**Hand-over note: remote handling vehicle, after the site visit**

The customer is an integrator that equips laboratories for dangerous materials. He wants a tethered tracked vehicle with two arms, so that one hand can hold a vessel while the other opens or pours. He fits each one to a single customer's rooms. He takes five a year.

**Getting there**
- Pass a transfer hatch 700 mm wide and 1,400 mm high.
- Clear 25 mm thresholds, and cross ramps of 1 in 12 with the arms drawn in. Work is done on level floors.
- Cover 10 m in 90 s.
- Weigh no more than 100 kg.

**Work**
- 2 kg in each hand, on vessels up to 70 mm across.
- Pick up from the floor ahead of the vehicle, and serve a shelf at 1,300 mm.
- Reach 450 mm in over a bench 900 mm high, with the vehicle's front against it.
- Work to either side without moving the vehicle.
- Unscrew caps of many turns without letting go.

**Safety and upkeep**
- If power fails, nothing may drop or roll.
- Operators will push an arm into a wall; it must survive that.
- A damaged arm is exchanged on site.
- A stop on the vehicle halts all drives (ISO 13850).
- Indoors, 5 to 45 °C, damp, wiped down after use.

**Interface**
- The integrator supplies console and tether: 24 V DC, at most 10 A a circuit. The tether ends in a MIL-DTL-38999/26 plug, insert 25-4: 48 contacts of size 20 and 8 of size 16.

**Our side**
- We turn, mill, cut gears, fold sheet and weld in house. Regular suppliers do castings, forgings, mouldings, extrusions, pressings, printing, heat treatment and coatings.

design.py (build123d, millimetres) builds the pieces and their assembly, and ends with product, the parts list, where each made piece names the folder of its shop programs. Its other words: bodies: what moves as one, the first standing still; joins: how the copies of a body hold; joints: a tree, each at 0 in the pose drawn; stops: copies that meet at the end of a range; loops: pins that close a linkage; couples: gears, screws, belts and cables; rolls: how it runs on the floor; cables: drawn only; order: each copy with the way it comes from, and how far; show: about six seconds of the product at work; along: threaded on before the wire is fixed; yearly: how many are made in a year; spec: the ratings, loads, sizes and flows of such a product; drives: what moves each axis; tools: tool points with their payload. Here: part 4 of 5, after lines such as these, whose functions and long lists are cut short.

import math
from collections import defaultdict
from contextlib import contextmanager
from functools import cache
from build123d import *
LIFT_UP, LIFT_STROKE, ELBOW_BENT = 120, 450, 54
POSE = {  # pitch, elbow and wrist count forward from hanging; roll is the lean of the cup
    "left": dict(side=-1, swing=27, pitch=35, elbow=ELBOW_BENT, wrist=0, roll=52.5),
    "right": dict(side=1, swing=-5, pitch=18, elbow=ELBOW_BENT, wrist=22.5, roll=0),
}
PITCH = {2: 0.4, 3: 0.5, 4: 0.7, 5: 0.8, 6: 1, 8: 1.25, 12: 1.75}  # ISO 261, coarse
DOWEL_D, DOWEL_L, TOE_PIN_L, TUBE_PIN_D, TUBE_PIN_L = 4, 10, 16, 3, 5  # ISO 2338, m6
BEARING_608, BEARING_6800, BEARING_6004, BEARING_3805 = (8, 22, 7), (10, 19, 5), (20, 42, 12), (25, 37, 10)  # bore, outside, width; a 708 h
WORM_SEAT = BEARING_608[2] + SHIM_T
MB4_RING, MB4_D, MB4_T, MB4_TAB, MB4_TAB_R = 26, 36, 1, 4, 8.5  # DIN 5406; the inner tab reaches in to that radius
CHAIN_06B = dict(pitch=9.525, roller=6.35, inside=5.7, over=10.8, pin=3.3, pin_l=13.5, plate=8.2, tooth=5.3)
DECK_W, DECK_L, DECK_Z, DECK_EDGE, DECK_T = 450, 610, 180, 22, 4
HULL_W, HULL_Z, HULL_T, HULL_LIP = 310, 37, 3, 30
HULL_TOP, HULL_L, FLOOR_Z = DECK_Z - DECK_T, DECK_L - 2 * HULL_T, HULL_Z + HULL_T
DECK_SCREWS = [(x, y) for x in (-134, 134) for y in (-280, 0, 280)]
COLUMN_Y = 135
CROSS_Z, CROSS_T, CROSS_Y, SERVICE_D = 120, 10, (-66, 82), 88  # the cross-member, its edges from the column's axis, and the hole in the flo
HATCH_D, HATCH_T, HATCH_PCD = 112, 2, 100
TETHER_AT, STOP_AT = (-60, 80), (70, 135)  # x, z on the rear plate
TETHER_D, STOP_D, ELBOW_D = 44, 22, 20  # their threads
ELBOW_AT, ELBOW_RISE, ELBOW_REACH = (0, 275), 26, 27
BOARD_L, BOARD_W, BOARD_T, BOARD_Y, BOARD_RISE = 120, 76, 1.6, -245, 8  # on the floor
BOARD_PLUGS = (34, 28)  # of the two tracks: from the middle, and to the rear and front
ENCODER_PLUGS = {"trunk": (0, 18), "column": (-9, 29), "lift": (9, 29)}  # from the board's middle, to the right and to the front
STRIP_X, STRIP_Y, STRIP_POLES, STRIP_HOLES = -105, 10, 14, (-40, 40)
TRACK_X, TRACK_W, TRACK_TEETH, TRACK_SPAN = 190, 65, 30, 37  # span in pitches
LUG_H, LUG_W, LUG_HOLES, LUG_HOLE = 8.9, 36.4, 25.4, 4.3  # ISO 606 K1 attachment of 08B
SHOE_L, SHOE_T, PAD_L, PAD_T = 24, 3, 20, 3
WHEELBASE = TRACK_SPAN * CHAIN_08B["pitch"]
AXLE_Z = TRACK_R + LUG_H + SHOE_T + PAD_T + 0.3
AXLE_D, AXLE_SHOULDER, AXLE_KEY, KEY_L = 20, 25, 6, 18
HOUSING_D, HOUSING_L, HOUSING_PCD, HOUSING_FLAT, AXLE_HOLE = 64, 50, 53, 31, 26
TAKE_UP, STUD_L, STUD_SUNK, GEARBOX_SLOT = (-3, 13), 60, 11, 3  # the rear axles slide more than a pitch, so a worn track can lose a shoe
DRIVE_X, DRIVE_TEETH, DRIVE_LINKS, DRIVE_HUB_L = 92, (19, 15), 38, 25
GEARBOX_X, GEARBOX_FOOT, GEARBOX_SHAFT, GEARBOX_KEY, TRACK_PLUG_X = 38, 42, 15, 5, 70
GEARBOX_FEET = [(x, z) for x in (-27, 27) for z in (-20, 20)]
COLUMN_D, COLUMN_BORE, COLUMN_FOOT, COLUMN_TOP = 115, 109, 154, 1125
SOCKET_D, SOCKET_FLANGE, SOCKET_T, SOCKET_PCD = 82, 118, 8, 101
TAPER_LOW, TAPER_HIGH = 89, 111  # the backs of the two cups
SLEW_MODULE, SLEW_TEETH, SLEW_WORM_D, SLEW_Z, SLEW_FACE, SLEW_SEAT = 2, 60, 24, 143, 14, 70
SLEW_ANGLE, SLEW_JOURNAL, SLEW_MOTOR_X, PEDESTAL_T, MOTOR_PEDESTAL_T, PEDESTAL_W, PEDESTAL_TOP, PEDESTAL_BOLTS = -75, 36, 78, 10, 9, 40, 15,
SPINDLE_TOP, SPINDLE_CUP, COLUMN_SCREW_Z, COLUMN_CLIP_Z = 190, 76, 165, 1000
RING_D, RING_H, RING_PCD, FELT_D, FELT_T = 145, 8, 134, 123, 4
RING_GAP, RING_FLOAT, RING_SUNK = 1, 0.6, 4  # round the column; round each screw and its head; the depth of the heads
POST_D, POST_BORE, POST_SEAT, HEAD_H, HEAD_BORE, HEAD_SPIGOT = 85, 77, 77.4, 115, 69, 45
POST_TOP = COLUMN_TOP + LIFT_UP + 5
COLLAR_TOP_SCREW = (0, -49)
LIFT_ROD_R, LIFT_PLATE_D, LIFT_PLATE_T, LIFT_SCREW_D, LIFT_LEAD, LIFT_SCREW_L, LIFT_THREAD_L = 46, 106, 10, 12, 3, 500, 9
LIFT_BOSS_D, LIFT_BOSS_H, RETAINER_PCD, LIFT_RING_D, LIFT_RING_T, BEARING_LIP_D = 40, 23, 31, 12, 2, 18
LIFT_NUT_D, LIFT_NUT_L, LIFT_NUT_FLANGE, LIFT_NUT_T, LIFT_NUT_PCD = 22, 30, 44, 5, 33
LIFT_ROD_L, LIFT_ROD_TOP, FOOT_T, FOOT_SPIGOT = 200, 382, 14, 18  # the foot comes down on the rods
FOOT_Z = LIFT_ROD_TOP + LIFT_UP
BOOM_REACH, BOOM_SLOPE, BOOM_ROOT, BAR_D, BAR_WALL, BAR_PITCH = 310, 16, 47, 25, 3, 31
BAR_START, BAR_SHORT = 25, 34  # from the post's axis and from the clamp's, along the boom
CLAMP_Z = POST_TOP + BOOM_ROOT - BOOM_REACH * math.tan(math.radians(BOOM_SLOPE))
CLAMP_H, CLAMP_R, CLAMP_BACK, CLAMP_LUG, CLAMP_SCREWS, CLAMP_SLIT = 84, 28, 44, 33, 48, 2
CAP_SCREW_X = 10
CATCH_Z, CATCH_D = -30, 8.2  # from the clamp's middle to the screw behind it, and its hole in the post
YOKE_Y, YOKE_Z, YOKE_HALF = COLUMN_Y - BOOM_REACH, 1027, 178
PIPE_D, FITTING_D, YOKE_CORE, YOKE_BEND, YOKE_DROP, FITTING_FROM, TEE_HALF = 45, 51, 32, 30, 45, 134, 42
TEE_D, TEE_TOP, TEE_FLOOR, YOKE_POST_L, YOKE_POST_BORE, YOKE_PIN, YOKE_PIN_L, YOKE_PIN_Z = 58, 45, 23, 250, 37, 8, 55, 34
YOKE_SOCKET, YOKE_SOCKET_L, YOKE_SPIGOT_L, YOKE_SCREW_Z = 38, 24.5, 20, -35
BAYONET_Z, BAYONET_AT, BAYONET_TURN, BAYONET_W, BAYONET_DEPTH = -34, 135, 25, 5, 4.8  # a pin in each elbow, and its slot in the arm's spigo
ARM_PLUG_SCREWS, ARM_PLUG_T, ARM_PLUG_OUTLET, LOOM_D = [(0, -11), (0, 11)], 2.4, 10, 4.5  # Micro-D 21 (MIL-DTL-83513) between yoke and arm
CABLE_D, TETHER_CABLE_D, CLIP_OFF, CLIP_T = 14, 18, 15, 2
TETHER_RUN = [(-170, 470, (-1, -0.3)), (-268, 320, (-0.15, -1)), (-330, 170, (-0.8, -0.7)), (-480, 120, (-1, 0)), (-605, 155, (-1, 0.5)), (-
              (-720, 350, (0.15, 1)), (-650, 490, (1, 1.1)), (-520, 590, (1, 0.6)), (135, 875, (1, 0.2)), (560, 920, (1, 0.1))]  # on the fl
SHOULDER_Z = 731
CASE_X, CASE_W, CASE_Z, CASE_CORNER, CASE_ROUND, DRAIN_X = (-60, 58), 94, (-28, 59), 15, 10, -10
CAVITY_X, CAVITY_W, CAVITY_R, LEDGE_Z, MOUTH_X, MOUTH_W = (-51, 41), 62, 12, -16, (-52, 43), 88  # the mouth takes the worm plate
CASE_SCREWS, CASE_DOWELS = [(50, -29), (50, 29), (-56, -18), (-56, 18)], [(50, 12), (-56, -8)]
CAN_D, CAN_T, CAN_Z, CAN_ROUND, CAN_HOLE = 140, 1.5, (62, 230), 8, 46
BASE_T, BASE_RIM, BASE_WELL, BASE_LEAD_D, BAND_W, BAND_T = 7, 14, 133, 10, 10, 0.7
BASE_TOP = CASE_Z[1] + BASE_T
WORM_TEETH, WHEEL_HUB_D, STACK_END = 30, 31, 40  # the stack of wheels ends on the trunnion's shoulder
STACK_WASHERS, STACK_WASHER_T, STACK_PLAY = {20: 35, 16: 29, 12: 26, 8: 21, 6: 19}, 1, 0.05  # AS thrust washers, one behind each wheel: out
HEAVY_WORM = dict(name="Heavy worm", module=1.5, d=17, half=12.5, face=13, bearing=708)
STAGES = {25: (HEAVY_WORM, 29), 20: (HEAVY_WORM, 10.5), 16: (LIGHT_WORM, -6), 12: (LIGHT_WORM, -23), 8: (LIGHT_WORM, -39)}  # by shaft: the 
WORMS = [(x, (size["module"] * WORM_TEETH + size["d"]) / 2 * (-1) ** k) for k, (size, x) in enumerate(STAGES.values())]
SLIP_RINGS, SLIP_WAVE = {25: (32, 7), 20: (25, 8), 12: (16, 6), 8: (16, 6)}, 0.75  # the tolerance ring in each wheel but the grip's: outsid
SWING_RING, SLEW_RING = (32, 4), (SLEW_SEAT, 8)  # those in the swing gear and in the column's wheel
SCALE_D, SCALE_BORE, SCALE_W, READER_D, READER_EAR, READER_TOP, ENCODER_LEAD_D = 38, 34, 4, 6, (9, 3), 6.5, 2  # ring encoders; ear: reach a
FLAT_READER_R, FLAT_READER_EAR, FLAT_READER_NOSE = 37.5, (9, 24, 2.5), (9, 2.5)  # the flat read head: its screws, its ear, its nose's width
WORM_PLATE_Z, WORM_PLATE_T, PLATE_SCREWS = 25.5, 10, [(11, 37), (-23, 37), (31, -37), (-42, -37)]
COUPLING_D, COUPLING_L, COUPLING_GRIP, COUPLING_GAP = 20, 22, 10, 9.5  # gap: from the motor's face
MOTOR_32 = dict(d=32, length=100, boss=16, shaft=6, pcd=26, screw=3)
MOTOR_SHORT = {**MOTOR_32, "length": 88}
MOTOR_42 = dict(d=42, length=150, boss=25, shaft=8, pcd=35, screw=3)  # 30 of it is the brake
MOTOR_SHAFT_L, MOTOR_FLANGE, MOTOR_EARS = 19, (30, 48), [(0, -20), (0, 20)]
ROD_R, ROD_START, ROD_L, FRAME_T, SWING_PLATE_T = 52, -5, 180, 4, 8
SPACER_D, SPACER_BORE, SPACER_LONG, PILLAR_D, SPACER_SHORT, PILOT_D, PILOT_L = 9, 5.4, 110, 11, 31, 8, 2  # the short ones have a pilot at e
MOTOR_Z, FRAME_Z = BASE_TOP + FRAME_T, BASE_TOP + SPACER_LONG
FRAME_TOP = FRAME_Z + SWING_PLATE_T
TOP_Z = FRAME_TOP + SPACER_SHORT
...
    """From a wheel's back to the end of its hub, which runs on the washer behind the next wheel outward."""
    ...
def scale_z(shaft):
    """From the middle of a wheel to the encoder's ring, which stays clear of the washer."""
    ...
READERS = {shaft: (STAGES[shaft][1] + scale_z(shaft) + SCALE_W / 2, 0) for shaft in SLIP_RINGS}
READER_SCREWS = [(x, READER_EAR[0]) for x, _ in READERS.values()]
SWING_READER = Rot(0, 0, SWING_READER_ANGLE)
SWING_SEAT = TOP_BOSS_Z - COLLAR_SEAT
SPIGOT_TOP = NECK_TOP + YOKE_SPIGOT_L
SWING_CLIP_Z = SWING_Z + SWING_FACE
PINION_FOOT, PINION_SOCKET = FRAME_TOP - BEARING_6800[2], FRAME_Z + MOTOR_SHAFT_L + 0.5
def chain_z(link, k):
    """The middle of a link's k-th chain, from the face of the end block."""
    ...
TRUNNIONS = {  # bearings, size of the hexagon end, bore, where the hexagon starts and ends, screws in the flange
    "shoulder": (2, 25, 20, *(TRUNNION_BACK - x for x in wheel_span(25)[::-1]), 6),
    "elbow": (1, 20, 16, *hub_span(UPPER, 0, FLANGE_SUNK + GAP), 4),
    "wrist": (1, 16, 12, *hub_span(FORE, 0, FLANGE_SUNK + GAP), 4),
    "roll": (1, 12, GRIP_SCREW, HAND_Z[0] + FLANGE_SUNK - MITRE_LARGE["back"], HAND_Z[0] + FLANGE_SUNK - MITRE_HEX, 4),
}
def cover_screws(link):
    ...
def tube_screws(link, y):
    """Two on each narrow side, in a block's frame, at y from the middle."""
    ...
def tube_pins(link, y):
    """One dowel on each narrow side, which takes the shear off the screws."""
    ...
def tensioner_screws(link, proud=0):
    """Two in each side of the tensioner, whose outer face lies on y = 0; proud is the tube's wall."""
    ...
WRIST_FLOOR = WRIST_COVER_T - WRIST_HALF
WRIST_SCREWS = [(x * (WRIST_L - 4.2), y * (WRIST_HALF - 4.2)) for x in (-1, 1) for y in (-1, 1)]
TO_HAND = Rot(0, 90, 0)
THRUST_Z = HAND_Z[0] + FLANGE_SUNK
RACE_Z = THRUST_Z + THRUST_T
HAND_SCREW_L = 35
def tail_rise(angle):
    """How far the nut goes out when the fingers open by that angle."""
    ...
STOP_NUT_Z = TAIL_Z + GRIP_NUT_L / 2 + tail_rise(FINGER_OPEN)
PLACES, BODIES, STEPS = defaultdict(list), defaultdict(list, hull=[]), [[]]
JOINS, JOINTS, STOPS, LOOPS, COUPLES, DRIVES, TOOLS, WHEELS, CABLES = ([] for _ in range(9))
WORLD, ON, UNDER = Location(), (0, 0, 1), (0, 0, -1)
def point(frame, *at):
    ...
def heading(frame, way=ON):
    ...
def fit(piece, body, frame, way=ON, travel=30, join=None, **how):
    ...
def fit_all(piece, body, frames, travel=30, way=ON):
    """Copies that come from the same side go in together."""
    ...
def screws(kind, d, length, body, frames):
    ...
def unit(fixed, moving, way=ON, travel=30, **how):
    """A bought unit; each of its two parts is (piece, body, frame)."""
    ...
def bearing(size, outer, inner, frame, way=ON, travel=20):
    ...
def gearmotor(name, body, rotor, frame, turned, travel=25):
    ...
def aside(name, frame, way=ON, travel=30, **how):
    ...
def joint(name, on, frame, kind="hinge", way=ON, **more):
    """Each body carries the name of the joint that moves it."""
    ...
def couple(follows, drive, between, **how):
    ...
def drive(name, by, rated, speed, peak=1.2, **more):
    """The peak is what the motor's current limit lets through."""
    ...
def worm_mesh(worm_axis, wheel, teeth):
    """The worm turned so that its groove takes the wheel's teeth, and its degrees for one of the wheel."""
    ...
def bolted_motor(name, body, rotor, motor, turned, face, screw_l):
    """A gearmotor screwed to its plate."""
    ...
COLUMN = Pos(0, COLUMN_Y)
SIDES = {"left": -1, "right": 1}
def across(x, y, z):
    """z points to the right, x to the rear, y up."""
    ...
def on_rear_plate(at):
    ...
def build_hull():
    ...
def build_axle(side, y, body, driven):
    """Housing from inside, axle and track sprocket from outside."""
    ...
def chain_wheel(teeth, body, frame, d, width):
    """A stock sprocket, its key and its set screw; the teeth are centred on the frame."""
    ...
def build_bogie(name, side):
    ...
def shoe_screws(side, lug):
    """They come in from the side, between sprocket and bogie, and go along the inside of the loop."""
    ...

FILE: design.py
def build_track(name, side):
    track, idler, motor = f"{name} track", f"{name} idler", f"{name} track motor"
    axle_at, front = build_axle(side, -WHEELBASE / 2, track, True)
    large = chain_wheel(DRIVE_TEETH[0], track, axle_at * Pos(0, 0, DRIVE_X - HULL_W / 2), AXLE_D, AXLE_KEY)
    _, rear = build_axle(side, WHEELBASE / 2, idler, False)
    stud = on_rear_plate((side * HOUSING_X, AXLE_Z))
    fit("Tension stud", "hull", stud * level(WHEELBASE / 2 + HOUSING_FLAT - STUD_SUNK + STUD_L - DECK_L / 2), travel=52)
    fit("Nut M8", "hull", stud, travel=14)
    build_bogie(name, side)

    chain_at = across(side * DRIVE_X, -WHEELBASE / 2, AXLE_Z) * Rot(0, 0, DRIVE_RISE)
    box = across(side * GEARBOX_X, GEARBOX_Y, FLOOR_Z + GEARBOX_FOOT)
    pin = max(chain_pins(CHAIN_06B, DRIVE_TEETH, DRIVE_LINKS), key=lambda p: p.X + 2 * p.Y) - Vector(DRIVE_CENTRES, 0)
    shaft = Plane(box.position, x_dir=heading(chain_at, pin.normalized()), z_dir=(side, 0, 0)).location
    with aside(f"{name} track drive", WORLD, travel=150):
        pair = unit(("Track gearmotor", "hull", box), ("Track gearmotor shaft", motor, shaft))
        small = chain_wheel(DRIVE_TEETH[1], motor, shaft * Pos(0, 0, DRIVE_X - GEARBOX_X), GEARBOX_SHAFT, GEARBOX_KEY)
    screws("Cap", 6, 12, "hull", [box * Pos(x, -GEARBOX_FOOT - HULL_T, z) * Rot(90, 0, 0) for x, z in GEARBOX_FEET])
    joint(motor, "hull", box)
    couple(motor, track, [small, large], belt=fit("Drive chain", "hull", chain_at, in_place="wound"))
    drive(track, pair, 25, 142, peak=1.5, brake=True)

    loop = across(side * TRACK_X, -WHEELBASE / 2, AXLE_Z)
    lugs = [loop * link * Pos(0, LUG_H) * Rot(-90, 0, 0) for link in TRACK_LINKS[1::2]]
    chain = fit("Track chain", "hull", loop, in_place="wound")
    shoes = fit_all("Track shoe", "hull", lugs, 5)
    pads = fit_all("Track pad", "hull", [at * level(SHOE_T) for at in lugs], 5)
    for lug in lugs:
        shoe_screws(side, lug)
    JOINS.extend([pad, shoe, "overmould"] for pad, shoe in zip(pads, shoes))
    couple(idler, track, [rear, front], belt=chain)
    WHEELS.append([track, front])


def build_electrics():
    fit_all("Board standoff", "hull", spots(level(FLOOR_Z), BOARD_POSTS), 8)
    fit("Relay board", "hull", Pos(0, BOARD_Y, FLOOR_Z + BOARD_RISE), travel=130)
    screws("Button", 3, 5, "hull", spots(level(FLOOR_Z + BOARD_RISE + BOARD_T), BOARD_POSTS))
    fit("Terminal strip", "hull", COLUMN * Pos(STRIP_X, STRIP_Y, CROSS_Z), travel=60)
    screws("Cap", 3, 16, "hull", spots(COLUMN * level(CROSS_Z + 8), STRIP_SCREWS))
    tether, button = on_rear_plate(TETHER_AT), on_rear_plate(STOP_AT)
    fit("Tether connector", "hull", tether, UNDER, 24)
    fit(f"Panel nut M{TETHER_D}", "hull", tether, travel=22)
    fit("Tether plug", "hull", tether, travel=12)
    fit("Stop button", "hull", button, travel=50)
    fit(f"Panel nut M{STOP_D}", "hull", button * level(-HULL_T, -1), travel=46)


# ---------------------------------------------------------------- column, boom and yoke
LIFT_MOTOR_Z = SPINDLE_TOP + SPACER_LONG
LIFT_PLATE_Z = LIFT_MOTOR_Z + FRAME_T + SPACER_SHORT
ELBOW = Pos(*ELBOW_AT, DECK_Z)
HEAD, YOKE = COLUMN * Pos(0, 0, POST_TOP), Pos(0, YOKE_Y, YOKE_Z)
COLUMN_CLIP, HEAD_CLIP = COLUMN * radial(COLUMN_D / 2, COLUMN_CLIP_Z, 90)[0] * Rot(0, 0, 90), HEAD * Pos(*CLIP_AT, HEAD_H)
BOOM_CLIP = HEAD * bar_lines(BOOM_ROOT)[0] * level(BAR_START) * BAR_CLIP[0] * Rot(0, 0, 90)


def clip(body, frame, screw_l=5):
    fit("Cable clip", body, frame)
    screws("Button", 4, screw_l, body, [frame * level(CLIP_T)])


def ring_name(ring):
    return "Tolerance ring {}x{}".format(*ring) if ring == SWING_RING else f"Tolerance ring {ring[0]}"


def flat_reader(body, frame, travel):
    fit("Flat encoder head", body, frame, travel=travel)
    screws("Cap", 3, 8, body, [frame * Pos(*at, FLAT_READER_EAR[2]) for at in FLAT_READER_SCREWS])


def build_slew():
    with aside("socket", WORLD, travel=110):
        fit("Column socket", "hull", COLUMN)
        fit("Taper bearing cup", "hull", COLUMN * level(TAPER_HIGH))
        fit("Taper bearing cup", "hull", COLUMN * level(TAPER_LOW, -1))
    screws("Cap", 6, 16, "hull", spots(COLUMN * level(SOCKET_TOP), circle_of(6, SOCKET_PCD, 0)))
    wheel_at = COLUMN * level(SLEW_Z)
    with aside("spindle", WORLD, travel=130):
        spindle = fit("Column spindle", "column", COLUMN)
        ring = fit(ring_name(SLEW_RING), "column", wheel_at * level(-SLEW_RING[1] / 2), UNDER, 100, (spindle, "snap"))
        wheel = fit("Column wheel", "column", wheel_at, UNDER, 100, (ring, "press"))
        fit(f"Circlip {SLEW_SEAT}", "column", COLUMN * level(SLEW_LOW, -1), travel=90, join=(spindle, "snap"))
        fit("Taper bearing cone", "column", COLUMN * level(TAPER_HIGH), UNDER, 80)
    fit("Taper bearing cone", "column", COLUMN * level(TAPER_LOW, -1), travel=55)
    fit("Locknut KM8", "column", COLUMN * level(LOCKNUT_Z, -1), travel=36)
    fit("Encoder ring", "column", COLUMN * level(SLEW_SCALE_Z, -1), travel=22, join=(spindle, "glue"))
    fit_all("Reader post", "hull", [COLUMN * at for at in READER_POSTS], 38)
    flat_reader("hull", COLUMN * COLUMN_READER, 24)
    hatch = COLUMN * level(HULL_Z, -1)
    fit("Hatch", "hull", hatch, travel=10)
    screws("Button", 4, 5, "hull", spots(hatch * level(HATCH_T), HATCH_SCREWS))

    axis, stand = COLUMN * SLEW_WORM, COLUMN * MOTOR_PEDESTAL
    turned, ratio = worm_mesh(axis, wheel_at, SLEW_TEETH)
    to_motor, pedestals = level(SLEW_MOTOR_X, -1), {}
    with aside("column worm", axis, path=[(8, 0, 0), (0, 70, 0)]):
        screw = fit("Column worm", "column worm", turned)
        for at in (COLUMN * frame for frame in PEDESTALS):
            bearing(708, "hull", "column worm", at * level(PEDESTAL_T - BEARING_608[2]), UNDER, 25)
            fit("Shim", "hull", at * level(PEDESTAL_T - WORM_SEAT), UNDER, 25)
            pedestals[fit("Worm pedestal", "hull", at, UNDER, 35)] = at
    for pedestal, at in pedestals.items():
        for hole in TOE_HOLES:
            fit("Toe pin", "hull", at * hole * level(-TOE_PIN_L), travel=TOE_PIN_L + 2, join=(pedestal, "press"))
    with aside("column motor", axis, path=[(0, 0, 14), (0, 8, 0), (-24, 0, -6), (0, 60, 0)]):
        fit("Motor pedestal", "hull", stand)
        pair = bolted_motor("Column", "hull", "column worm", stand, turned * to_motor, stand * level(MOTOR_PEDESTAL_T), 16)
        fit("Motor coupling", "column worm", turned * to_motor * level(COUPLING_GAP), travel=12)
    screws("Cap", 4, 45, "hull", [COLUMN * at for at in PEDESTAL_HEADS])
    joint("column", "hull", COLUMN, range=[-90, 90])
    joint("column worm", "hull", axis)
    couple("column worm", "column", [screw, wheel], ratio=ratio)
    drive("column", pair, 20, 10)


def build_lift():
    def on_rods(z):
        return spots(COLUMN * level(z), LIFT_RODS)
    rods = fit_all("Lift rod", "column", on_rods(LIFT_ROD_TOP), 12)
    fit_all("Long spacer", "column", on_rods(SPINDLE_TOP), 185)
    motor = COLUMN * level(LIFT_MOTOR_Z)
    with aside("lift drive", WORLD, travel=190):
        fit("Lift motor plate", "column", motor)
        pair = bolted_motor("Lift", "column", "lift screw", motor, motor, motor * level(FRAME_T), 10)
        fit("Motor coupling", "lift screw", motor * level(COUPLING_GAP + COUPLING_L, -1), UNDER, 12)
    fit_all("Short spacer", "column", on_rods(LIFT_MOTOR_Z + FRAME_T), 78)
    plate = COLUMN * level(LIFT_PLATE_Z)
    boss = plate * level(LIFT_BOSS_H)
    with aside("lift spindle", WORLD, travel=60):
        fit("Lift bearing plate", "column", plate)
        for k in (0, 1):
            bearing(708, "column", "lift screw", plate * level(LIFT_SEAT + k * BEARING_608[2]))
        fit("Bearing retainer", "column", boss, travel=5)
        screws("Countersunk", 3, 10, "column", spots(boss * level(FRAME_T), RETAINER_SCREWS))
        fit("Spacer ring", "lift screw", boss, travel=5)
        screw, nut = unit(("Lift screw", "lift screw", boss * level(LIFT_RING_T)), ("Lift nut", "lift", COLUMN * level(FOOT_Z)), travel=45)
        fit("Spacer ring", "lift screw", plate * level(LIFT_SEAT, -1), travel=24)
        fit("Thin nut M8", "lift screw", plate * level(LIFT_SEAT - LIFT_RING_T, -1), travel=22)
    fit_all("Nut M5", "column", on_rods(LIFT_PLATE_Z + LIFT_PLATE_T), 36)
    foot = fit("Post foot", "lift", COLUMN * level(FOOT_Z), travel=380)
    screws("Cap", 4, 16, "lift", spots(COLUMN * level(FOOT_Z - LIFT_NUT_T, -1), circle_of(4, LIFT_NUT_PCD)))
    post = fit("Post", "lift", COLUMN * level(FOOT_Z + FOOT_T), travel=365)
    screws("Cap", 6, 16, "lift", [COLUMN * at for at in radial(POST_D / 2 - 0.05, FOOT_Z + FOOT_T + FOOT_SPIGOT / 2, *FOOT_SCREWS)])
    fit("Column", "column", COLUMN, travel=POST_TOP - COLUMN_FOOT + 5)
    screws("Button", 6, 16, "column", [COLUMN * at for at in radial(COLUMN_D / 2, COLUMN_SCREW_Z, *COLUMN_SCREWS)])

    with aside("deck", WORLD, travel=POST_TOP - DECK_Z + 35):
        fit("Deck", "hull", level(DECK_Z))
        fit("Deck connector", "hull", ELBOW)
        fit(f"Panel nut M{ELBOW_D}", "hull", ELBOW * level(-DECK_T, -1), travel=10)
    screws("Countersunk", 4, 8, "hull", spots(level(DECK_Z), DECK_SCREWS))
    fit("Felt ring", "hull", COLUMN * level(DECK_Z), travel=POST_TOP - DECK_Z + 35)
    fit("Foot ring", "hull", COLUMN * level(DECK_Z), travel=POST_TOP - DECK_Z + 35)
    screws("Cap", 4, 8, "hull", spots(COLUMN * level(DECK_Z + RING_H - RING_SUNK), RING_SCREWS))
    clip("column", COLUMN_CLIP)
    with aside("collar", WORLD, travel=170):
        ring = fit("Column collar", "column", COLUMN)
        fit("Collar liner", "column", COLUMN * level(LINER_Z) * Rot(0, 0, 90), UNDER, 34, (ring, "snap"))
    screws("Button", 4, 10, "column", [COLUMN * at for at in radial(COLUMN_D / 2, COLLAR_SCREW_Z, *COLLAR_SCREWS)])
    screws("Cap", 6, 12, "column", [COLUMN * Pos(*COLLAR_TOP_SCREW, COLUMN_TOP)])
    guide = fit("Guide key", "column", COLUMN * radial(KEY_R, COLLAR_SCREW_Z, 90)[0], (-1, 0, 0), 165)
    screws("Button", 4, 16, "column", [COLUMN * radial(COLUMN_D / 2, COLLAR_SCREW_Z, 90)[0]])
    joint("lift", "column", COLUMN * level(COLUMN_TOP), "slide", range=[-LIFT_UP, LIFT_STROKE - LIFT_UP])
    joint("lift screw", "column", COLUMN)
    couple("lift screw", "lift", [screw, nut], ratio=-360 / LIFT_LEAD, unit=True)
    STOPS.extend([{"joint": "lift", "at": -LIFT_UP, "between": [foot, rods[0]]}, {"joint": "lift", "at": LIFT_STROKE - LIFT_UP, "between": [post, guide]}])
    drive("lift", pair, 600, 21, brake=True)


def build_boom():
    clamp_at = Pos(0, YOKE_Y, CLAMP_Z)
    with aside("boom", WORLD, travel=50):
        head = fit("Post head", "lift", HEAD)
        bars = [fit("Boom bar", "lift", HEAD * line * Pos(0, 0, BAR_START), join=(head, "weld")) for line in bar_lines(BOOM_ROOT)]
        clamp = fit("Boom clamp", "lift", clamp_at, heading(bar_lines(0)[0]), 25)
        JOINS.extend([clamp, bar, "weld"] for bar in bars)
    screws("Countersunk", 4, 8, "lift", [HEAD * at for at in radial(POST_D / 2 - HEAD_SCREW_SUNK, -HEAD_SPIGOT / 2, *HEAD_SCREWS)])
    clip("lift", HEAD_CLIP, 10)
    clip("lift", BOOM_CLIP)
    with aside("yoke", WORLD, UNDER, 140):
        yoke = fit("Yoke", "lift", YOKE)
        post = fit("Yoke post", "lift", YOKE * level(TEE_FLOOR))
        fit("Yoke pin", "lift", YOKE * radial(-YOKE_PIN_L / 2, YOKE_PIN_Z, 90)[0], travel=60, join=(yoke, "press"))
        fit("Post cap", "lift", YOKE * level(TEE_FLOOR + YOKE_POST_L - 2), travel=10, join=(post, "press"))
        screws("Cap", 6, 12, "lift", [YOKE * Pos(CAP_SCREW_X, 0, TEE_FLOOR + YOKE_POST_L)])
        fit("Yoke connector", "lift", YOKE * PLUG_FACE, travel=14)
        for at in BAYONET_PINS:
            fit("Dowel pin", "lift", YOKE * at * level(-DOWEL_L), travel=12, join=(yoke, "press"))
    screws("Cap", 8, 30, "lift", [clamp_at * at for at in radial(CLAMP_BACK, CATCH_Z, 90)])
    screws("Cap", 6, 25, "lift", [clamp_at * Pos(-CLAMP_LUG, -CLAMP_SEAT, way * CLAMP_SCREWS / 2) * Rot(90, 0, 0) for way in (-1, 1)])
    JOINS.append([clamp, post, "clamp"])


# ---------------------------------------------------------------- arms
# The chains couple the motions: the console adds the turn of the joints before to each motor's, and the ratios are given with those at rest
# The chains hand the elbow's torque to the elbow's own worm: with 2 kg in the hand the pitch wheel carries 15 N m at most, and the elbow's 12.5.
# The greased worms are taken at 30%. When an arm is forced, its hubs slip in their wheels: swing at 18, pitch at 34, elbow at 24, roll and wrist at 7 N m.
# 7 N m pull 430 N in a forearm chain and 330 N in an upper arm chain, of 640 N allowed.
# Hubs and sprockets slide on greased hexagons, and are shut in: with cover and chains off, the sleeves draw out by hand and the wheels lift out of the case.
# Only the mitre gears are bonded, on the bench; they come out with their shafts, and the mesh keeps them on their washers as in a differential.
# An arm comes off the yoke with two screws, a turn of its bayonet and one plug; its can then lifts off over the spindle.
TRAINS = ("pitch", "elbow", "grip", "roll", "wrist")  # what the five shafts of the shoulder move, from the outermost
MOTORS = {"pitch": "Pitch", "elbow": "Arm", "grip": "Grip", "roll": "Roll", "wrist": "Arm"}


def arm_frames(side, swing, pitch, elbow, wrist, roll):
    can = Pos(side * YOKE_HALF, YOKE_Y, SHOULDER_Z) * Rot(0, 0, swing + 90 - 90 * side)
    upper = can * AXIS * Rot(0, 0, -side * pitch)
    fore = upper * Pos(UPPER_L, 0) * Rot(0, 0, -side * elbow)
    block = fore * Pos(FORE_L, 0, ROLL_AXIS) * Rot(0, 0, -side * wrist)
    return can, upper, fore, block, block * TO_HAND * Rot(0, 0, -side * 90 - roll)


def arm_plug(side):
    """Its outlet looks toward the middle of the yoke."""
    return Pos(side * YOKE_HALF, YOKE_Y, SHOULDER_Z + SPIGOT_TOP) * Rot(0, 0, 90 - 90 * side)


def on_flats(shaft, angle, teeth):
    """A sprocket's place on the hexagon of a shaft that stands at that angle: the one of the six that meets its chain."""
    step = 360 / teeth
    return shaft * Rot(0, 0, min(range(0, 360, 60), key=lambda turn: abs((angle + turn + step / 2) % step - step / 2)))


def collar(body, face):
    fit("Joint collar", body, face, travel=8)
    screws("Countersunk", 3, 12, body, spots(face * level(COLLAR_T), COLLAR_SCREW_AT))


def bearing_joint(kind, carrier, carried, face, turned):
    """Bearings, collar, trunnion and circlip; face looks at the carried link, turned is that face as the link stands."""
    count, width = TRUNNIONS[kind][0], BEARING_3805[2]
    for k in range(count, 0, -1):
        bearing(3805, carrier, carried, face * Pos(0, 0, COLLAR_SEAT - k * width))
    collar(carrier, face)
    back = turned * level(GAP + FLANGE_SUNK, -1)
    trunnion = fit(f"{kind.capitalize()} trunnion", carried, back, UNDER, 50)
    fit("Circlip 25", carried, back * level(SEAT_Z + count * width), travel=20, join=(trunnion, "snap"))
    return back, trunnion


def flange_screws(kind, body, back):
    count = TRUNNIONS[kind][-1]
    screws("Countersunk", 3, 8, body, spots(back * level(FLANGE_SUNK - WALL, -1), circle_of(count, FLANGE_PCD, 180 / count)))


def facing_back(frame, side):
    """A link's frame, turned over on the left arm so that +y is the link's back."""
    return frame if side > 0 else frame * FLIP


def build_link(title, link, body, root, end, lanes, side):
    middle = WALL + link["inside"] / 2
    tube = fit(f"{title} tube", body, facing_back(lanes * level(middle), side) * level(-middle), (1, 0, 0))
    fit(f"{title} end", body, end, (-1, 0, 0))
    for at in (block * pin for block in (root, end) for pin in tube_pins(link, link["deep"] / 2)):
        fit("Tube pin", body, at * level(-TUBE_PIN_L), travel=TUBE_PIN_L + 2, join=(tube, "press"))
    screws("Button", 3, 5, body, [block * at for block in (root, end) for at in tube_screws(link, link["deep"] / 2)])


def tension(title, link, body, lanes, side):
    """Shoes, tensioner and set screws, through the window; lanes is the frame that the chains' heights count in."""
    back = Rot(0, 0, 90 - 90 * side)
    shoes = [lanes * Pos(link["window"], side * shoe_height(link, run), chain_z(link, k)) * back for k, run in enumerate(link["runs"])]
    for shoe in shoes:
        fit("Chain shoe", body, shoe, (0, 1, 0), link["deep"] / 2 + 2)
    bar = lanes * Pos(link["window"], 0) * back * Pos(0, link["deep"] / 2)
    fit(f"{title} tensioner", body, bar, (0, 1, 0), TENSIONER_T + 2)
    screws("Countersunk", 3, 8, body, [bar * at for at in tensioner_screws(link, TUBE_T)])
    for shoe, run in zip(shoes, link["runs"]):
        screws("Set", 4, run["jack"], body, [shoe * Pos(0, GUIDE_FLOOR + run["jack"]) * Rot(-90, 0, 0)])


def shut(title, link, body, block):
    top = block * level(WALL + link["inside"])
    with aside(f"{body} cover {len(PLACES[f'{title} cover'])}", top, travel=8):
        cover = fit(f"{title} cover", body, top)
        fit("Cover bush", body, top, UNDER, 6, (cover, "press"))
    screws("Countersunk", 3, 12, body, spots(top * level(COVER_T), cover_screws(link)))


def sprocket(run, d, body, frame, z, toward_joint=-1):
    return fit(f"Sprocket {run['teeth']} on {d}", body, frame * level(z, toward_joint), UNDER, 45)


def worm_wheel(name, d, body, frame, path):
    if d not in SLIP_RINGS:
        return fit(f"Worm wheel {d}", body, frame, path=path)
    with aside(name, frame, path=path):
        hub = fit(f"Wheel hub {d}", body, frame)
        ring = fit(ring_name(SLIP_RINGS[d]), body, frame * level(-SLIP_RINGS[d][1] / 2), UNDER, 14, (hub, "snap"))
        wheel = fit(f"Worm wheel {d}" if STAGES[d][0] is HEAVY_WORM else "Slip wheel", body, frame, UNDER, 16, (ring, "press"))
        fit("Encoder ring", body, frame * level(scale_z(d)), travel=6, join=(hub, "glue"))
    return wheel


def build_shoulder(name, side, can, upper):
    """The case with its five worm drives; gives the sprockets that the chains of the upper arm run on, and the motors."""
    body, arm = f"{name} swing", f"{name} pitch"
    shafts = [arm, *(f"{name} {train} shaft" for train in TRAINS[1:])]
    rotors = [f"{name} {train} worm" for train in TRAINS]
    sizes = [size for size, _ in STAGES.values()]
    case = fit("Shoulder case", body, can)
    screws("Button", 6, 6, body, [can * Pos(DRAIN_X, 0) * level(CASE_Z[0], -1)])
    fit("Case bush", body, can * AXIS * level(CAVITY_X[0]), travel=12, join=(case, "press"))
    for size, rotor, at in zip(sizes, rotors, WORMS):
        fit("Shim", body, can * Pos(*at, LEDGE_Z - WORM_SEAT), travel=85)
        bearing(size["bearing"], body, rotor, can * Pos(*at, LEDGE_Z - BEARING_608[2]), travel=85)
    back, _ = bearing_joint("shoulder", body, arm, can * AXIS * level(CASE_X[1]), upper * level(CASE_X[1]))
    fit("Upper arm root", arm, upper * level(UPPER_FACE), travel=6)
    flange_screws("shoulder", arm, back)
    worms, sprockets = [], {}
    for k, (d, shaft, at) in enumerate(zip(SHAFTS, shafts, WORMS)):
        run = UPPER["runs"][k - 1]
        frame = upper * Rot(0, 0, side * near_seat(UPPER, run, FAR_SEATS[run["name"]])) if k else upper
        path = [heading(frame.inverse() * can, move) for move in ([] if k else [(-19, 0, 0)]) + [(0, 0, 85)]]
        wheel = worm_wheel(f"{name} {TRAINS[k]} wheel", d, shaft, frame * level(at[0]), path)
        fit(f"Stack washer {list(STACK_WASHERS)[k]}", shaft, frame * level(wheel_span(d)[0] - STACK_WASHER_T), path=path[-1:])
        if k:
            fit(f"Shoulder sleeve {d}", shaft, frame, travel=170)
            sprockets[TRAINS[k]] = sprocket(run, d, shaft, frame, UPPER_FACE + chain_z(UPPER, k - 1))
            joint(shaft, body, upper, way=(0, 0, -side))
        worms.append((wheel, *worm_mesh(can * Pos(at), frame * level(at[0]), WORM_TEETH)))
    for size, rotor, shaft, at, (wheel, turned, ratio) in zip(sizes, rotors, shafts, WORMS, worms):
        screw = fit(size["name"], rotor, turned, travel=85, lead=math.pi * size["module"], at=point(turned))
        joint(rotor, body, turned)
        couple(rotor, shaft, [screw, wheel], ratio=-side * ratio)
    top = can * level(WORM_PLATE_Z + WORM_PLATE_T)
    with aside(f"{name} worm plate", can, travel=36):
        plate = fit("Worm plate", body, can * level(WORM_PLATE_Z))
        for size, rotor, at in zip(sizes, rotors, WORMS):
            JOINS.append([bearing(size["bearing"], body, rotor, can * Pos(*at, WORM_PLATE_Z), UNDER, 10)[0], plate, "press"])
    screws("Countersunk", 5, 20, body, spots(top, PLATE_SCREWS))
    fit_all("Encoder head", body, spots(top, READERS.values()), 42)
    screws("Cap", 3, 8, body, spots(top * level(READER_EAR[1]), READER_SCREWS))
    for at in spots(can * level(CASE_Z[1] - DOWEL_L / 2), CASE_DOWELS):
        fit("Dowel pin", body, at, travel=8, join=(case, "press"))
    base = fit("Can base", body, can * level(CASE_Z[1]), travel=8)
    fit("Cable bush", body, can * level(CASE_Z[1]), travel=10, join=(base, "press"))
    screws("Countersunk", 4, 16, body, spots(can * level(BASE_TOP), CASE_SCREWS))
    motors, down = {}, level(MOTOR_Z, -1)
    for train, rotor, at, (_, turned, _) in zip(TRAINS, rotors, WORMS, worms):
        flange = can * Pos(*at, BASE_TOP)
        fit("Motor coupling", rotor, turned * down * level(COUPLING_GAP), UNDER, 38)
        with aside(f"{name} {train} motor", can, travel=25):
            fit("Motor flange", body, flange)
            motors[train] = bolted_motor(MOTORS[train], body, rotor, can * Pos(at) * down, turned * down, flange * FLIP, 10)
        screws("Countersunk", 3, 10, body, spots(flange * level(FRAME_T), MOTOR_EARS))
    return sprockets, motors

def build_can(name, side, can):
    body, rotor = f"{name} swing", f"{name} swing pinion"
    fixed = Pos(can.position)

    def on_rods(z):
        return spots(can * level(z), RODS)
    fit_all("Can rod", body, on_rods(CASE_Z[1] + 1 + ROD_L), 10)
    fit_all("Long spacer", body, on_rods(BASE_TOP), 180)
    motor = can * Pos(*SWING_AT, FRAME_Z)
    toward = math.degrees(math.atan2(*reversed(tuple(motor.position - can.position)[:2])))
    turned = Pos(motor.position) * Rot(0, 0, toward + 180 + (180 + toward * SWING_TEETH[0]) / SWING_TEETH[1])
    with aside(f"{name} swing drive", can, travel=165):
        plate = fit("Swing plate", body, can * level(FRAME_Z))
        fit("Cable bush", body, can * SWING_READER * Pos(SWING_LEAD_R, 0, FRAME_Z - SWING_BUSH_OUT), UNDER, 10, (plate, "press"))
        pair = gearmotor("Swing", body, rotor, motor, turned)
        screws("Cap", 3, 12, body, spots(motor * level(SWING_PLATE_T), motor_screws(MOTOR_SHORT)))
        bearing(6800, body, rotor, motor * level(PINION_FOOT - FRAME_Z))
        pinion = fit("Swing pinion", rotor, turned * level(-FRAME_Z), travel=18)
        flat_reader(body, can * level(FRAME_TOP) * SWING_READER, 10)
    fit_all("Short spacer", body, on_rods(FRAME_TOP), 60)
    with aside(f"{name} swing bearing", can, travel=70):
        top = fit("Can top", body, can)
        JOINS.append([bearing(6800, body, rotor, motor * level(TOP_Z - FRAME_Z), UNDER)[0], top, "press"])
        for k in (1, 0):
            bearing(3805, body, "lift", can * level(SWING_SEAT + k * BEARING_3805[2]), UNDER)
        collar(body, can * level(TOP_BOSS_Z, -1))
        spindle = fit("Swing spindle", "lift", fixed, travel=55)
        with aside(f"{name} swing gear", fixed, UNDER, 28):
            hub = fit("Swing hub", "lift", fixed)
            ring = fit(ring_name(SWING_RING), "lift", fixed * level(SWING_Z + (SWING_FACE - SWING_RING[1]) / 2), travel=14, join=(hub, "snap"))
            gear = fit("Swing gear", "lift", fixed * level(SWING_Z), travel=15, join=(ring, "press"))
            fit(f"Circlip {SWING_RING[0]}", "lift", fixed * level(SWING_CLIP_Z), travel=8, join=(hub, "snap"))
            fit("Encoder ring", "lift", fixed * level(SWING_HUB_Z), UNDER, 6, (hub, "glue"))
        fit("Tab washer MB4", "lift", fixed * level(SWING_HUB_Z, -1), travel=10)
        fit("Locknut KM4", "lift", fixed * level(SWING_HUB_Z - MB4_T, -1), travel=10)
        stator, _ = unit(("Slip ring stator", "lift", fixed * level(NECK_END)), ("Slip ring rotor", body, can * level(NECK_END)), UNDER, 42)
        JOINS.append([stator, spindle, "glue"])
        fit("Arm plug", "lift", arm_plug(side), travel=8)
        screws("Cap", 2, 6, "lift", spots(arm_plug(side) * level(ARM_PLUG_T), ARM_PLUG_SCREWS))
    fit_all("Plain nut M5", body, on_rods(TOP_NUT_Z), 18)
    cover = fit("Can", body, can * level(CAN_Z[1] - CAN_T, -1), UNDER, 228)
    fit_all("Nut M5", body, on_rods(CAN_Z[1]), 12)
    fit("Band", body, Pos(can.position) * Rot(0, 0, 90) * level(CAN_Z[0] + 1), travel=228, join=(cover, "clamp"))
    joint(rotor, body, motor)
    couple(rotor, body, [pinion, gear], ratio=SWING_TEETH[0] / SWING_TEETH[1])
    return pair


def build_links(name, side, upper, fore, block, starts):
    """Upper arm, forearm and wrist block with their chains."""
    arm, forearm, wrist = (f"{name} {part}" for part in ("pitch", "elbow", "wrist"))
    axis = (0, 0, -side)
    upper_root, upper_end, fore_root = upper * level(UPPER_FACE), upper * Pos(UPPER_L, 0, UPPER_FACE) * Rot(0, 0, 180), fore * level(FORE_FACE, -1)
    fore_end, fore_lanes, at_wrist = fore * Pos(FORE_L, 0, FORE_END_FACE) * Rot(0, 0, 180), fore * level(FORE_END_FACE), block * level(-ROLL_AXIS)
    build_link("Upper arm", UPPER, arm, upper_root, upper_end, upper_root, side)
    back, _ = bearing_joint("elbow", arm, forearm, upper_end * FLIP, fore * level(UPPER_FACE, -1))
    fit("Forearm root", forearm, fore_root, travel=6)
    flange_screws("elbow", forearm, back)
    relays = {}
    for k, (train, d, run) in enumerate(zip(TRAINS[1:], SHAFTS[1:], UPPER["runs"])):
        body, frame = (f"{name} {train} relay", fore * Rot(0, 0, side * RELAY_SEAT)) if k else (forearm, fore)
        if k:
            fit(f"Elbow sleeve {d}", body, frame, travel=90)
            relays[train] = sprocket(FORE_RUN, d, body, frame, FORE_FACE - chain_z(FORE, k - 1), 1)
            joint(body, forearm, fore, way=axis)
        z = UPPER_FACE + chain_z(UPPER, k)
        far = sprocket(run, d, body, frame, z)
        couple(f"{name} {train} shaft", body, [starts[train], far], belt=fit(run["name"], arm, facing_back(upper * level(z), side), in_place="threaded"))
    tension("Upper arm", UPPER, arm, upper_root, side)
    build_link("Forearm", FORE, forearm, fore_root, fore_end, fore_lanes, side)
    back, _ = bearing_joint("wrist", forearm, wrist, fore_end * FLIP, at_wrist * level(FORE_END_FACE, -1))
    fit("Wrist block", wrist, block, UNDER, 6)
    flange_screws("wrist", wrist, back)
    mitres = {}
    for k, (train, d) in enumerate(zip(reversed(TRAINS[2:]), SHAFTS[2:])):
        body, frame = (f"{name} {train} mitre", fore * Pos(FORE_L, 0)) if k else (wrist, on_flats(at_wrist, -side * POSE[name]["wrist"], FORE_RUN["teeth"]))
        if k:
            apex = frame * level(ROLL_AXIS)
            piece, gear = ("Large mitre gear", MITRE_LARGE) if train == "roll" else ("Small mitre gear", MITRE_SMALL)
            with aside(body, frame, UNDER, 105):
                shaft = fit(f"Wrist sleeve {d}", body, frame)
                fit(f"Thrust washer {d}", body, apex * level(gear["back"]), UNDER, 12)
                mitres[train] = fit(piece, body, apex, UNDER, 12, (shaft, "glue"))
            joint(body, wrist, block, way=axis)
        z = FORE_END_FACE + chain_z(FORE, k)
        far = sprocket(FORE_RUN, d, body, frame, z)
        couple(f"{name} {train} relay", body, [relays[train], far], belt=fit(FORE_RUN["name"], forearm, facing_back(fore * level(z), side), in_place="threaded"))
    tension("Forearm", FORE, forearm, fore_lanes, side)
    for title, link, body, ends in (("Upper arm", UPPER, arm, (upper_root, upper_end)), ("Forearm", FORE, forearm, (fore_root, fore_end))):
        for end in ends:
            shut(title, link, body, end)
    return mitres


def build_hand(name, side, block, hand, mitres):
    wrist, roll, spindle, grip = (f"{name} {part}" for part in ("wrist", "roll", "grip screw", "grip"))
    face, back = block * TO_HAND * level(WRIST_L), hand * level(THRUST_Z, -1)
    screw_at = block * TO_HAND * Rot(0, 0, 180 / MITRE_SMALL["teeth"])
    with aside(f"{name} roll spindle", hand, travel=25):
        trunnion = fit("Roll trunnion", roll, back)
        fit("Joint collar", wrist, face, UNDER, 25)
        bearing(3805, wrist, roll, face * level(-COLLAR_SEAT), UNDER)
        fit("Circlip 25", roll, back * level(SEAT_Z + BEARING_3805[2]), travel=12, join=(trunnion, "snap"))
        large = fit("Large mitre gear", roll, hand, UNDER, 10, (trunnion, "glue"))
        screw = fit("Grip screw", spindle, screw_at, travel=35)
        small = fit("Small mitre gear", spindle, screw_at, UNDER, 8, (screw, "glue"))
    screws("Countersunk", 3, 12, wrist, spots(face * level(COLLAR_T), COLLAR_SCREW_AT))
    lid = block * level(WRIST_FLOOR, -1)
    fit("Wrist cover", wrist, lid, travel=5)
    screws("Countersunk", 3, 8, wrist, spots(lid * level(WRIST_COVER_T), WRIST_SCREWS))
    unit(("Thrust bearing housing washer", roll, hand * level(RACE_Z)), ("Thrust bearing shaft washer", spindle, hand * level(RACE_Z)), travel=40)
    palm = fit("Hand", roll, hand, travel=45)
    screws("Cap", 3, HAND_SCREW_L, roll, spots(hand * level(THRUST_Z - FLANGE_T + HAND_SCREW_L), circle_of(4, FLANGE_PCD)))
    nut = fit("Grip nut", grip, hand * level(TAIL_Z), travel=20)
    stop = fit("Thin nut M6", spindle, screw_at * level(STOP_NUT_Z), travel=6, join=(screw, "glue"))
    pads = []
    for k, way in enumerate((1, -1)):
        body, frame = f"{name} finger {k + 1}", hand * Rot(0, 0, 90 * way) * Rot(90, 0, 0)
        with aside(body, frame, (1, 0, 0), 20):
            finger = fit("Finger", body, frame)
            pads.append(fit("Finger pad", body, frame, (-1, 0, 0), 12, (finger, "glue")))
        fit("Finger pin", roll, frame * Pos(PIVOT_Y, PIVOT_Z, -PIVOT_L / 2), travel=30, join=(palm, "press"))
        joint(body, roll, frame * Pos(PIVOT_Y, PIVOT_Z))
        LOOPS.append({"type": "slot", "between": [grip, body], "at": point(frame, TAIL_Y, TAIL_Z, 0), "axis": heading(frame), "along": heading(frame, (1, 0, 0))})
    joint(roll, wrist, hand)
    joint(spindle, wrist, hand)
    joint(grip, roll, hand * level(TAIL_Z), "slide", range=[tail_rise(-FINGER_SHUT), tail_rise(FINGER_OPEN)])
    STOPS.extend([{"joint": grip, "at": tail_rise(-FINGER_SHUT), "between": pads}, {"joint": grip, "at": tail_rise(FINGER_OPEN), "between": [nut, stop]}])
    couple(f"{name} roll mitre", roll, [mitres["roll"], large], ratio=side)
    couple(f"{name} grip mitre", spindle, [mitres["grip"], small], ratio=side)
    couple(spindle, grip, [screw, nut], ratio=-360 / PITCH[GRIP_SCREW])
    TOOLS.append({"on": palm, "at": point(hand, 0, 0, GRIP_Z), "payload_kg": 2})


def build_arm(name):
    pose = POSE[name]
    side = pose["side"]
    can, upper, fore, block, hand = arm_frames(**pose)
    axis = (0, 0, -side)
    joint(f"{name} swing", "lift", can, range=[end - pose["swing"] for end in (-150, 150)])
    joint(f"{name} pitch", f"{name} swing", upper, way=axis, range=[end - pose["pitch"] for end in (-30, 120)])
    joint(f"{name} elbow", f"{name} pitch", fore, way=axis, range=[end - pose["elbow"] for end in (-120, 120)])
    joint(f"{name} wrist", f"{name} elbow", block, way=axis, range=[end - pose["wrist"] for end in (-90, 90)])
    with aside(f"{name} arm", WORLD, UNDER, YOKE_SPIGOT_L + 20, turn={"at": point(can), "axis": [0, 0, 1], "angle": -BAYONET_TURN}):
        sprockets, motors = build_shoulder(name, side, can, upper)
        swing = build_can(name, side, can)
        build_hand(name, side, block, hand, build_links(name, side, upper, fore, block, sprockets))
    screws("Countersunk", 5, 12, "lift", [YOKE * Pos(side * YOKE_HALF, 0) * at for at in radial(FITTING_D / 2, YOKE_SCREW_Z, 90, 270)])
    cup = hand * Pos(0, 0, GRIP_Z) * TO_HAND
    fit("Cup", f"{name} cup", cup, travel=60)
    joint(f"{name} cup", f"{name} roll", cup, "slide", range=[0, 150 if side < 0 else 300], loose=True, **({"after": {"left swing": -25}} if side > 0 else {}))
    drive(f"{name} swing", swing, 12, 20, peak=1.5, brake=True)
    for train, rated, speed, before in (("pitch", 27, 12, None), ("elbow", 17, 20, "pitch"), ("wrist", 5, 20, "elbow"), ("roll", 3, 40, "wrist"), ("grip", 750, 1.2, "roll")):
        drive(f"{name} {train}", motors[train], rated, speed, **({"with": f"{name} {before}"} if before else {}))


build_hull()
for track_name, track_side in SIDES.items():
    build_track(track_name, track_side)
build_electrics()
build_slew()
build_lift()
build_boom()
for arm_name in reversed(POSE):
    build_arm(arm_name)


# ================================================================ wiring
# Rails, from the console through the tether of 48 cores (the console, with its drivers, fuses and the operator's stop button, is left out):
#   24 V 10 A for each track (each lead on two cores of 1.3 mm2, which fill the eight size 16 contacts and meet at the strip), 24 V 3 A for each other motor (0.5 mm2),
#   24 V 2 A for the board (track brakes, stop loop, converter), and one RS-485 pair for all encoders.
# 5 V 1 A for the encoders is made on the relay board (F4, U1), so that the tether's length doesn't count; the farthest head gets 4.8 V.
# Track motors and their brakes: console -> tether -> terminal strip -> relay board (K1, K2, fused) -> track leads.
# Stop button: stop lead; its contacts feed the coils of K1 and K2 and the console's main contactor, so that it cuts all drives.
# Column motor: strip -> column lead. Lift motor and its brake: strip -> lift lead of four cores, up the column's spindle.
# The strip's fourteen poles are the two tracks, the board's supply, the stop loop, column, lift and the lift's brake; each lead ends on one of its poles only
# Encoders: the board is their junction. J7 -> the column's read head and J8 -> the lift motor, with like pins, so either lead suits either; J6 -> the trunk, which brings the bus from the tether
#   and takes it on, with 5 V and 0 V on two cores each, to the deck lead.
# Arms (34 cores: 12 motors, 2 swing brakes, encoders): tether -> deck lead (PTFE, 0.34 mm2) -> deck connector -> column cable -> yoke connector
#   -> a loom of 18 thin-walled cores to each arm plug -> spindle loom -> slip ring -> one lead to each motor, one to the swing's read head, and one to the four others in a row.
# Every encoder is absolute, and nothing slips between it and its joint: lift and grip have theirs on the motor, the column on its spindle, the others on a hub.
# The console keeps each axis in its range by them, and the hands within 450 of the tracks' sides; it halves the grip's current as it opens, and halts the tracks while the column is turned more than 45 degrees.
def cable(d, *through):
    """Each stop is (body, point) or (body, point, direction)."""
    CABLES.append({"d": d, "finish": "black rubber", "through": [[body, *map(list, rest)] for body, *rest in through]})


def on(body, frame, at, way):
    return body, point(frame, *at), heading(frame, way)


def lay_hull_cables():
    aft, ahead, port, starboard = (0, 1, 0), (0, -1, 0), (-1, 0, 0), (1, 0, 0)
    tether, button = (on_rear_plate(at) for at in (TETHER_AT, STOP_AT))

    def pole(k, side):
        return "hull", (STRIP_X + side * 9.5, COLUMN_Y - 55 + 10 * k, CROSS_Z + 5)

    def board(x, y):
        return "hull", (x, BOARD_Y + y, FLOOR_Z + BOARD_RISE + BOARD_T + 10), UNDER
    cable(TETHER_CABLE_D, on("hull", tether, (0, 0, 0), ON), on("hull", tether, (0, 0, 64), ON), *[("hull", (x, y, TETHER_CABLE_D / 2), (*way, 0)) for x, y, way in TETHER_RUN])
    cable(10, on("hull", tether, (0, -7, -5), UNDER), ("hull", (-60, 260, 108), (0, -1, 1.3)), ("hull", (-60, 220, 129), ahead), (*pole(10, 1), port))
    cable(6, (*pole(2, -1), port), ("hull", (-135, 79, 125), ahead), ("hull", (-130, -80, 130), ahead), ("hull", (-100, -190, 135), (1, -1, 0)), ("hull", (-25, -215, 120), (1, 0, -0.7)), board(0, BOARD_PLUGS[1]))
    cable(4, (*pole(9, -1), port), ("hull", (-134, 194, 132), (0, 1, 0.3)), ("hull", (-60, 235, 160), starboard), ("hull", (50, 232, 150), starboard), on("hull", button, (0, 0, -47), ON))
    for side in SIDES.values():
        cable(5, (*pole(4 + side, -1), port), ("hull", (-143, 60, 133 + 4 * side), ahead), ("hull", (-138, -80, 141 + 4 * side), ahead), ("hull", (-110, -230, 143 + 4 * side), (0.6, -1, 0)),
              ("hull", (side * BOARD_PLUGS[0] - 30, -272, 125), (1, 0, -0.7)), board(side * BOARD_PLUGS[0] - 5, -BOARD_PLUGS[1]))
        end = ("hull", (side * GEARBOX_X, GEARBOX_Y + TRACK_PLUG_X, FLOOR_Z + GEARBOX_FOOT + 28 + 28), UNDER)
        cable(6, (*board(side * BOARD_PLUGS[0], BOARD_PLUGS[1])[:2], ON), ("hull", (side * 36, -205, 115), (0, 0.6, 1)), ("hull", (side * 38, -140, 165), aft), end)
    motor = COLUMN * MOTOR_PEDESTAL
    cable(4, (*pole(1, 1), starboard), ("hull", (-60, 66, 154), (1, -0.8, 0.3)), ("hull", (40, -25, 158), (1, -0.7, 0)), ("hull", (96, -56, 146), (1, 0, 0)), on("hull", motor, (0, 0, 2 - MOTOR_32["length"]), ON))
    lying = FLOOR_Z + 4
    cable(6, (*pole(0, 1), starboard), ("hull", (-76, 60, 126), ahead), ("hull", (-85, 34, 102), (-0.2, -0.1, -1)), ("hull", (-87, 38, 68), (0, 0.4, -1)), ("hull", (-80, 75, lying), (0.3, 1, 0)),
          ("hull", (-55, 124, lying), (1, 1, 0)), ("hull", (-20, COLUMN_Y, lying), starboard), on("column", COLUMN, (0, 0, lying + 20), ON), on("column", COLUMN, (0, 0, LIFT_MOTOR_Z - MOTOR_42["length"] + 2), ON))
    # The deck lead's loop lets the deck slide 250 up the column, which opens the hull.
    cable(10, on("hull", ELBOW, (0, 0, -6), UNDER), on("hull", ELBOW, (0, 0, -50), UNDER), ("hull", (42, 272, 86), (1, -0.2, -0.25)), ("hull", (82, 228, 66), (0, -1, -0.3)), ("hull", (42, 186, 55), port),
          ("hull", (-20, 186, 55), port), ("hull", (-60, 228, 62), (0, 1, 0.3)), on("hull", tether, (0, 7, -15), ON), on("hull", tether, (0, 7, -5), ON))

    def between_motors(plug, x, height):
        """From a plug of the board, over the others and along the floor."""
        u, v = ENCODER_PLUGS[plug]
        return [(*board(u, -v)[:2], ON), ("hull", (x, BOARD_Y + 6, height), aft), ("hull", (x, BOARD_Y + 50, 72), (0, 1, -1.6)), ("hull", (x, -160, FLOOR_Z + 3), aft), ("hull", (x, 0, FLOOR_Z + 3), aft)]
    cable(ENCODER_LEAD_D, *between_motors("column", -6, 95), on("hull", COLUMN * COLUMN_READER, Vector(FLAT_READER_LEAD) + Vector(20, 0), port), on("hull", COLUMN * COLUMN_READER, FLAT_READER_LEAD, port))
    cable(4, *between_motors("lift", 6, 95), ("hull", (30, 70, FLOOR_Z + 2.2), (0.5, 1, 0)), ("hull", (45, 112, FLOOR_Z + 2.2), aft), ("hull", (24, COLUMN_Y, FLOOR_Z + 2.2), port),
          on("column", COLUMN, (5.5, 0, lying + 16), ON), on("column", COLUMN, (5.5, 0, LIFT_MOTOR_Z - MOTOR_42["length"] + 2), ON))
    cable(6, *between_motors("trunk", 0, 90), ("hull", (-40, 40, FLOOR_Z + 3), (-1, 0.4, 0)), ("hull", (-96, 110, FLOOR_Z + 3), aft), ("hull", (-94, 225, 60), (0, 1, 0.5)),
          on("hull", tether, (-10, 0, -25), ON), on("hull", tether, (-10, 0, -5), ON))


def lay_column_cable():
    """Its bight between the two clips pays out the lift; it slides in the lower clip as the column turns."""
    ahead, plug, bend = (0, -1, 0), YOKE * PLUG_FACE, 45

    def through(body, frame, way):
        return [on(body, frame, (CLIP_OFF, way * y, CABLE_D / 2 + 1.4), (0, way, 0)) for y in (-8, 8)]
    rising = [on("hull", ELBOW, (0, y - ELBOW_REACH, ELBOW_RISE + bend + z), (0, z, -y)) for y, z in (polar(bend, -angle) for angle in (90, 135, 180))]
    bight = [("column", (-15, 201, 1035), ON), ("column", (-38, 250, 1090), (-0.47, 1, 0)), ("column", (-61, 299, 1035), UNDER), ("column", (-61, 299, 950), UNDER),
             ("lift", (-17, 279, 901), (1, -0.45, 0)), ("lift", (27, 259, 950), ON)]
    cable(CABLE_D, on("hull", ELBOW, (0, 6 - ELBOW_REACH, ELBOW_RISE), ahead), *rising, ("column", (-12, 228, 620), ON), *through("column", COLUMN_CLIP, 1), *bight,
          ("lift", (30, 250, 1150), ON), ("lift", (8, 240, 1300), (-0.1, -0.25, 1)), on("lift", HEAD, (0, 42, HEAD_H + 9), ahead), *through("lift", HEAD_CLIP, -1), on("lift", HEAD, (0, -25, HEAD_H + 9), ahead),
          ("lift", (-8, 48, 1335), (-0.15, -0.7, -1)), *through("lift", BOOM_CLIP, 1), ("lift", (-60, -140, 1262), (-1, -0.9, -0.5)), ("lift", (-105, YOKE_Y, 1185), (-0.35, 0, -1)), on("lift", plug, (0, 0, 64), UNDER), on("lift", plug, (0, 0, -6), UNDER))


def lay_arm_cables(name):
    """The yoke's looms are long enough to be drawn out of the elbows and plugged; the spare of the left one lies doubled in the pipe."""
    side, body = POSE[name]["side"], f"{name} swing"
    can, plug = arm_frames(**POSE[name])[0], arm_plug(side)
    outward, inward, bend = (1, 0, 0), (-1, 0, 0), YOKE_CORE / 2 - LOOM_D / 2 - 0.1
    if side > 0:
        run = [((-140, 3, -3), outward), ((-60, 7, 0), outward), ((20, 7, -8), outward), ((80, 0, 9), outward), ((135, 0, -8), outward)]
    else:
        run = [((-142, -3, 3), outward), ((-115, 0, bend), outward), ((-100, 0, bend), outward), ((bend - 100, 0, 0), UNDER), ((-100, 0, -bend), inward), ((-135, 0, -bend), inward)]
    cable(LOOM_D, on("lift", YOKE * PLUG_FACE, (0, side * 3, -10), UNDER), *[on("lift", YOKE, *stop) for stop in run], on("lift", plug, (-2, 0, ARM_PLUG_OUTLET), outward))
    cable(LOOM_D, on("lift", plug, (0, 0, -3), UNDER), on("lift", can, (0, 0, NECK_END + CAPSULE_L), UNDER))
    rotor, socket = NECK_END - ROTOR_L, MOTOR_Z + MOTOR_SHORT["length"] - 2
    for x, y in WORMS:
        out, middle = Vector(x, y).normalized(), Vector(0, 0, (rotor + socket) / 2)
        cable(2.5, on(body, can, out * 2.8 + Vector(0, 0, rotor), UNDER), on(body, can, out * 13.3 + middle, out), on(body, can, Vector(x, y) - out * 10.5 + middle, out), on(body, can, (x, y, socket), UNDER))
    out, socket = Vector(SWING_AT).normalized(), FRAME_Z - MOTOR_SHORT["length"] + 2
    cable(3, *[on(body, can, out * r + Vector(0, 0, z), way) for r, z, way in ((2.8, rotor, UNDER), (SWING_CENTRES - 22, socket + 20, UNDER), (SWING_CENTRES - 22, socket - 1, UNDER),
                                                                             (SWING_CENTRES - 11, socket - 12, out), (SWING_CENTRES, socket - 1, ON), (SWING_CENTRES, socket, ON))])
    back, _, rise = FLAT_READER_LEAD
    bush = FRAME_Z - SWING_BUSH_OUT
    way_up = ((2.8, rotor, UNDER), (11, rotor - 8, outward), (SWING_LEAD_R - 9, rotor - 8, outward), (SWING_LEAD_R, bush, ON), (SWING_LEAD_R, bush + BASE_T, ON),
              (SWING_LEAD_R - 7, FRAME_TOP + rise, inward), (back - 1, FRAME_TOP + rise, inward))
    cable(ENCODER_LEAD_D, *[on(body, can * SWING_READER, (r, 0, z), way) for r, z, way in way_up])
    heads, top = [x for x, _ in READERS.values()], WORM_PLATE_Z + WORM_PLATE_T + READER_TOP
    cable(ENCODER_LEAD_D, on(body, can, (0, 0, rotor), UNDER), on(body, can, (0, 0, CASE_Z[1]), UNDER), on(body, can, (heads[1] / 2, -1, top + 10), outward), on(body, can, (heads[1], -2, top), UNDER))
    for a, b in zip(heads, heads[1:]):
        cable(ENCODER_LEAD_D, on(body, can, (a - 1.2, 1, top), ON), on(body, can, ((a + b) / 2, 1, top + min((a - b) / 2 - 1.2, 9)), inward), on(body, can, (b + 1.2, 1, top), UNDER))


lay_hull_cables()
lay_column_cable()
for arm_name in POSE:
    lay_arm_cables(arm_name)


# ================================================================ product
PAINT, BRIGHT, BLACK = "#e9e7df paint", "chrome", "blackened steel"
AL, SHEET_AL, STEEL, C45, BRONZE, STAINLESS, ACETAL = "aluminium 6061-T6", "aluminium 5052-H32", "mild steel S235", "steel C45", "phosphor bronze", "stainless steel 303", "acetal (POM)"
SLEEVE_METAL = {20: BRONZE, 16: C45, 12: BRONZE, 8: C45}


def thread(male, d, start, end, pitch=None):
    return {"male": male, "d": d, "pitch": pitch or PITCH[d], "from": list(start), "to": list(end)}


def axial(male, d, z0, z1, pitch=None, at=(0, 0)):
    return thread(male, d, (*at, z0), (*at, z1), pitch)


def made(material, finish, *names, **more):
    return {name: {"folder": name.lower().replace(" ", "_"), "material": material, "finish": finish, **more} for name in names}


def bought(name, material, finish, grams, *threads, **more):
    return {"bought": name, "material": material, "finish": finish, "grams": grams, **({"threads": list(threads)} if threads else {}), **more}


def gearmotor_pieces(name, rating, grams, motor=MOTOR_32):
    title = f"planetary gear motor {motor['d']} mm, 24 V, {rating}"
    holes = [axial(False, motor["screw"], 0, -8, at=at) for at in motor_screws(motor)]
    return {f"{name} gearmotor": bought(title, "steel and zinc", "zinc steel", grams, *holes), f"{name} gearmotor shaft": bought(title, C45, "steel", 8)}


SCREW_NORMS = {"Cap": "ISO4762", "Button": "ISO7380", "Countersunk": "ISO10642", "Set": "ISO4026"}
TRACK_MOTOR = "worm gear motor 24 V 120 W, 30 rpm, 21 N m, spring-applied brake"
LEAD_SCREW = f"lead screw Tr12x3 x {LIFT_SCREW_L}, machined end, with flanged bronze nut"
BEARING_3805_NAME = "double-row angular contact ball bearing 3805-2RS, 25 x 37 x 10"
BEARING_708_NAME = "angular contact ball bearing 708, 8 x 22 x 7, 30 degrees, for 3 kN of thrust"
THRUST_BEARING_NAME = "thrust ball bearing F6-12M, 6 x 12 x 4.5"
SLIP_RING = "capsule slip ring 15.5 x 40, 24 ways, 24 V 2 A"  # pitch, elbow and grip motors take two ways to a lead
RING_ENCODER = "absolute magnetic ring encoder, 14 bit, 5 V, RS-485: ring 34 x 38 x 4 and read head"
MOTOR_ENCODER = "absolute multi-turn encoder with RS-485"
STOP_BUTTON = "emergency stop button 22 mm, 40 mm head, twist release, 2 NC"
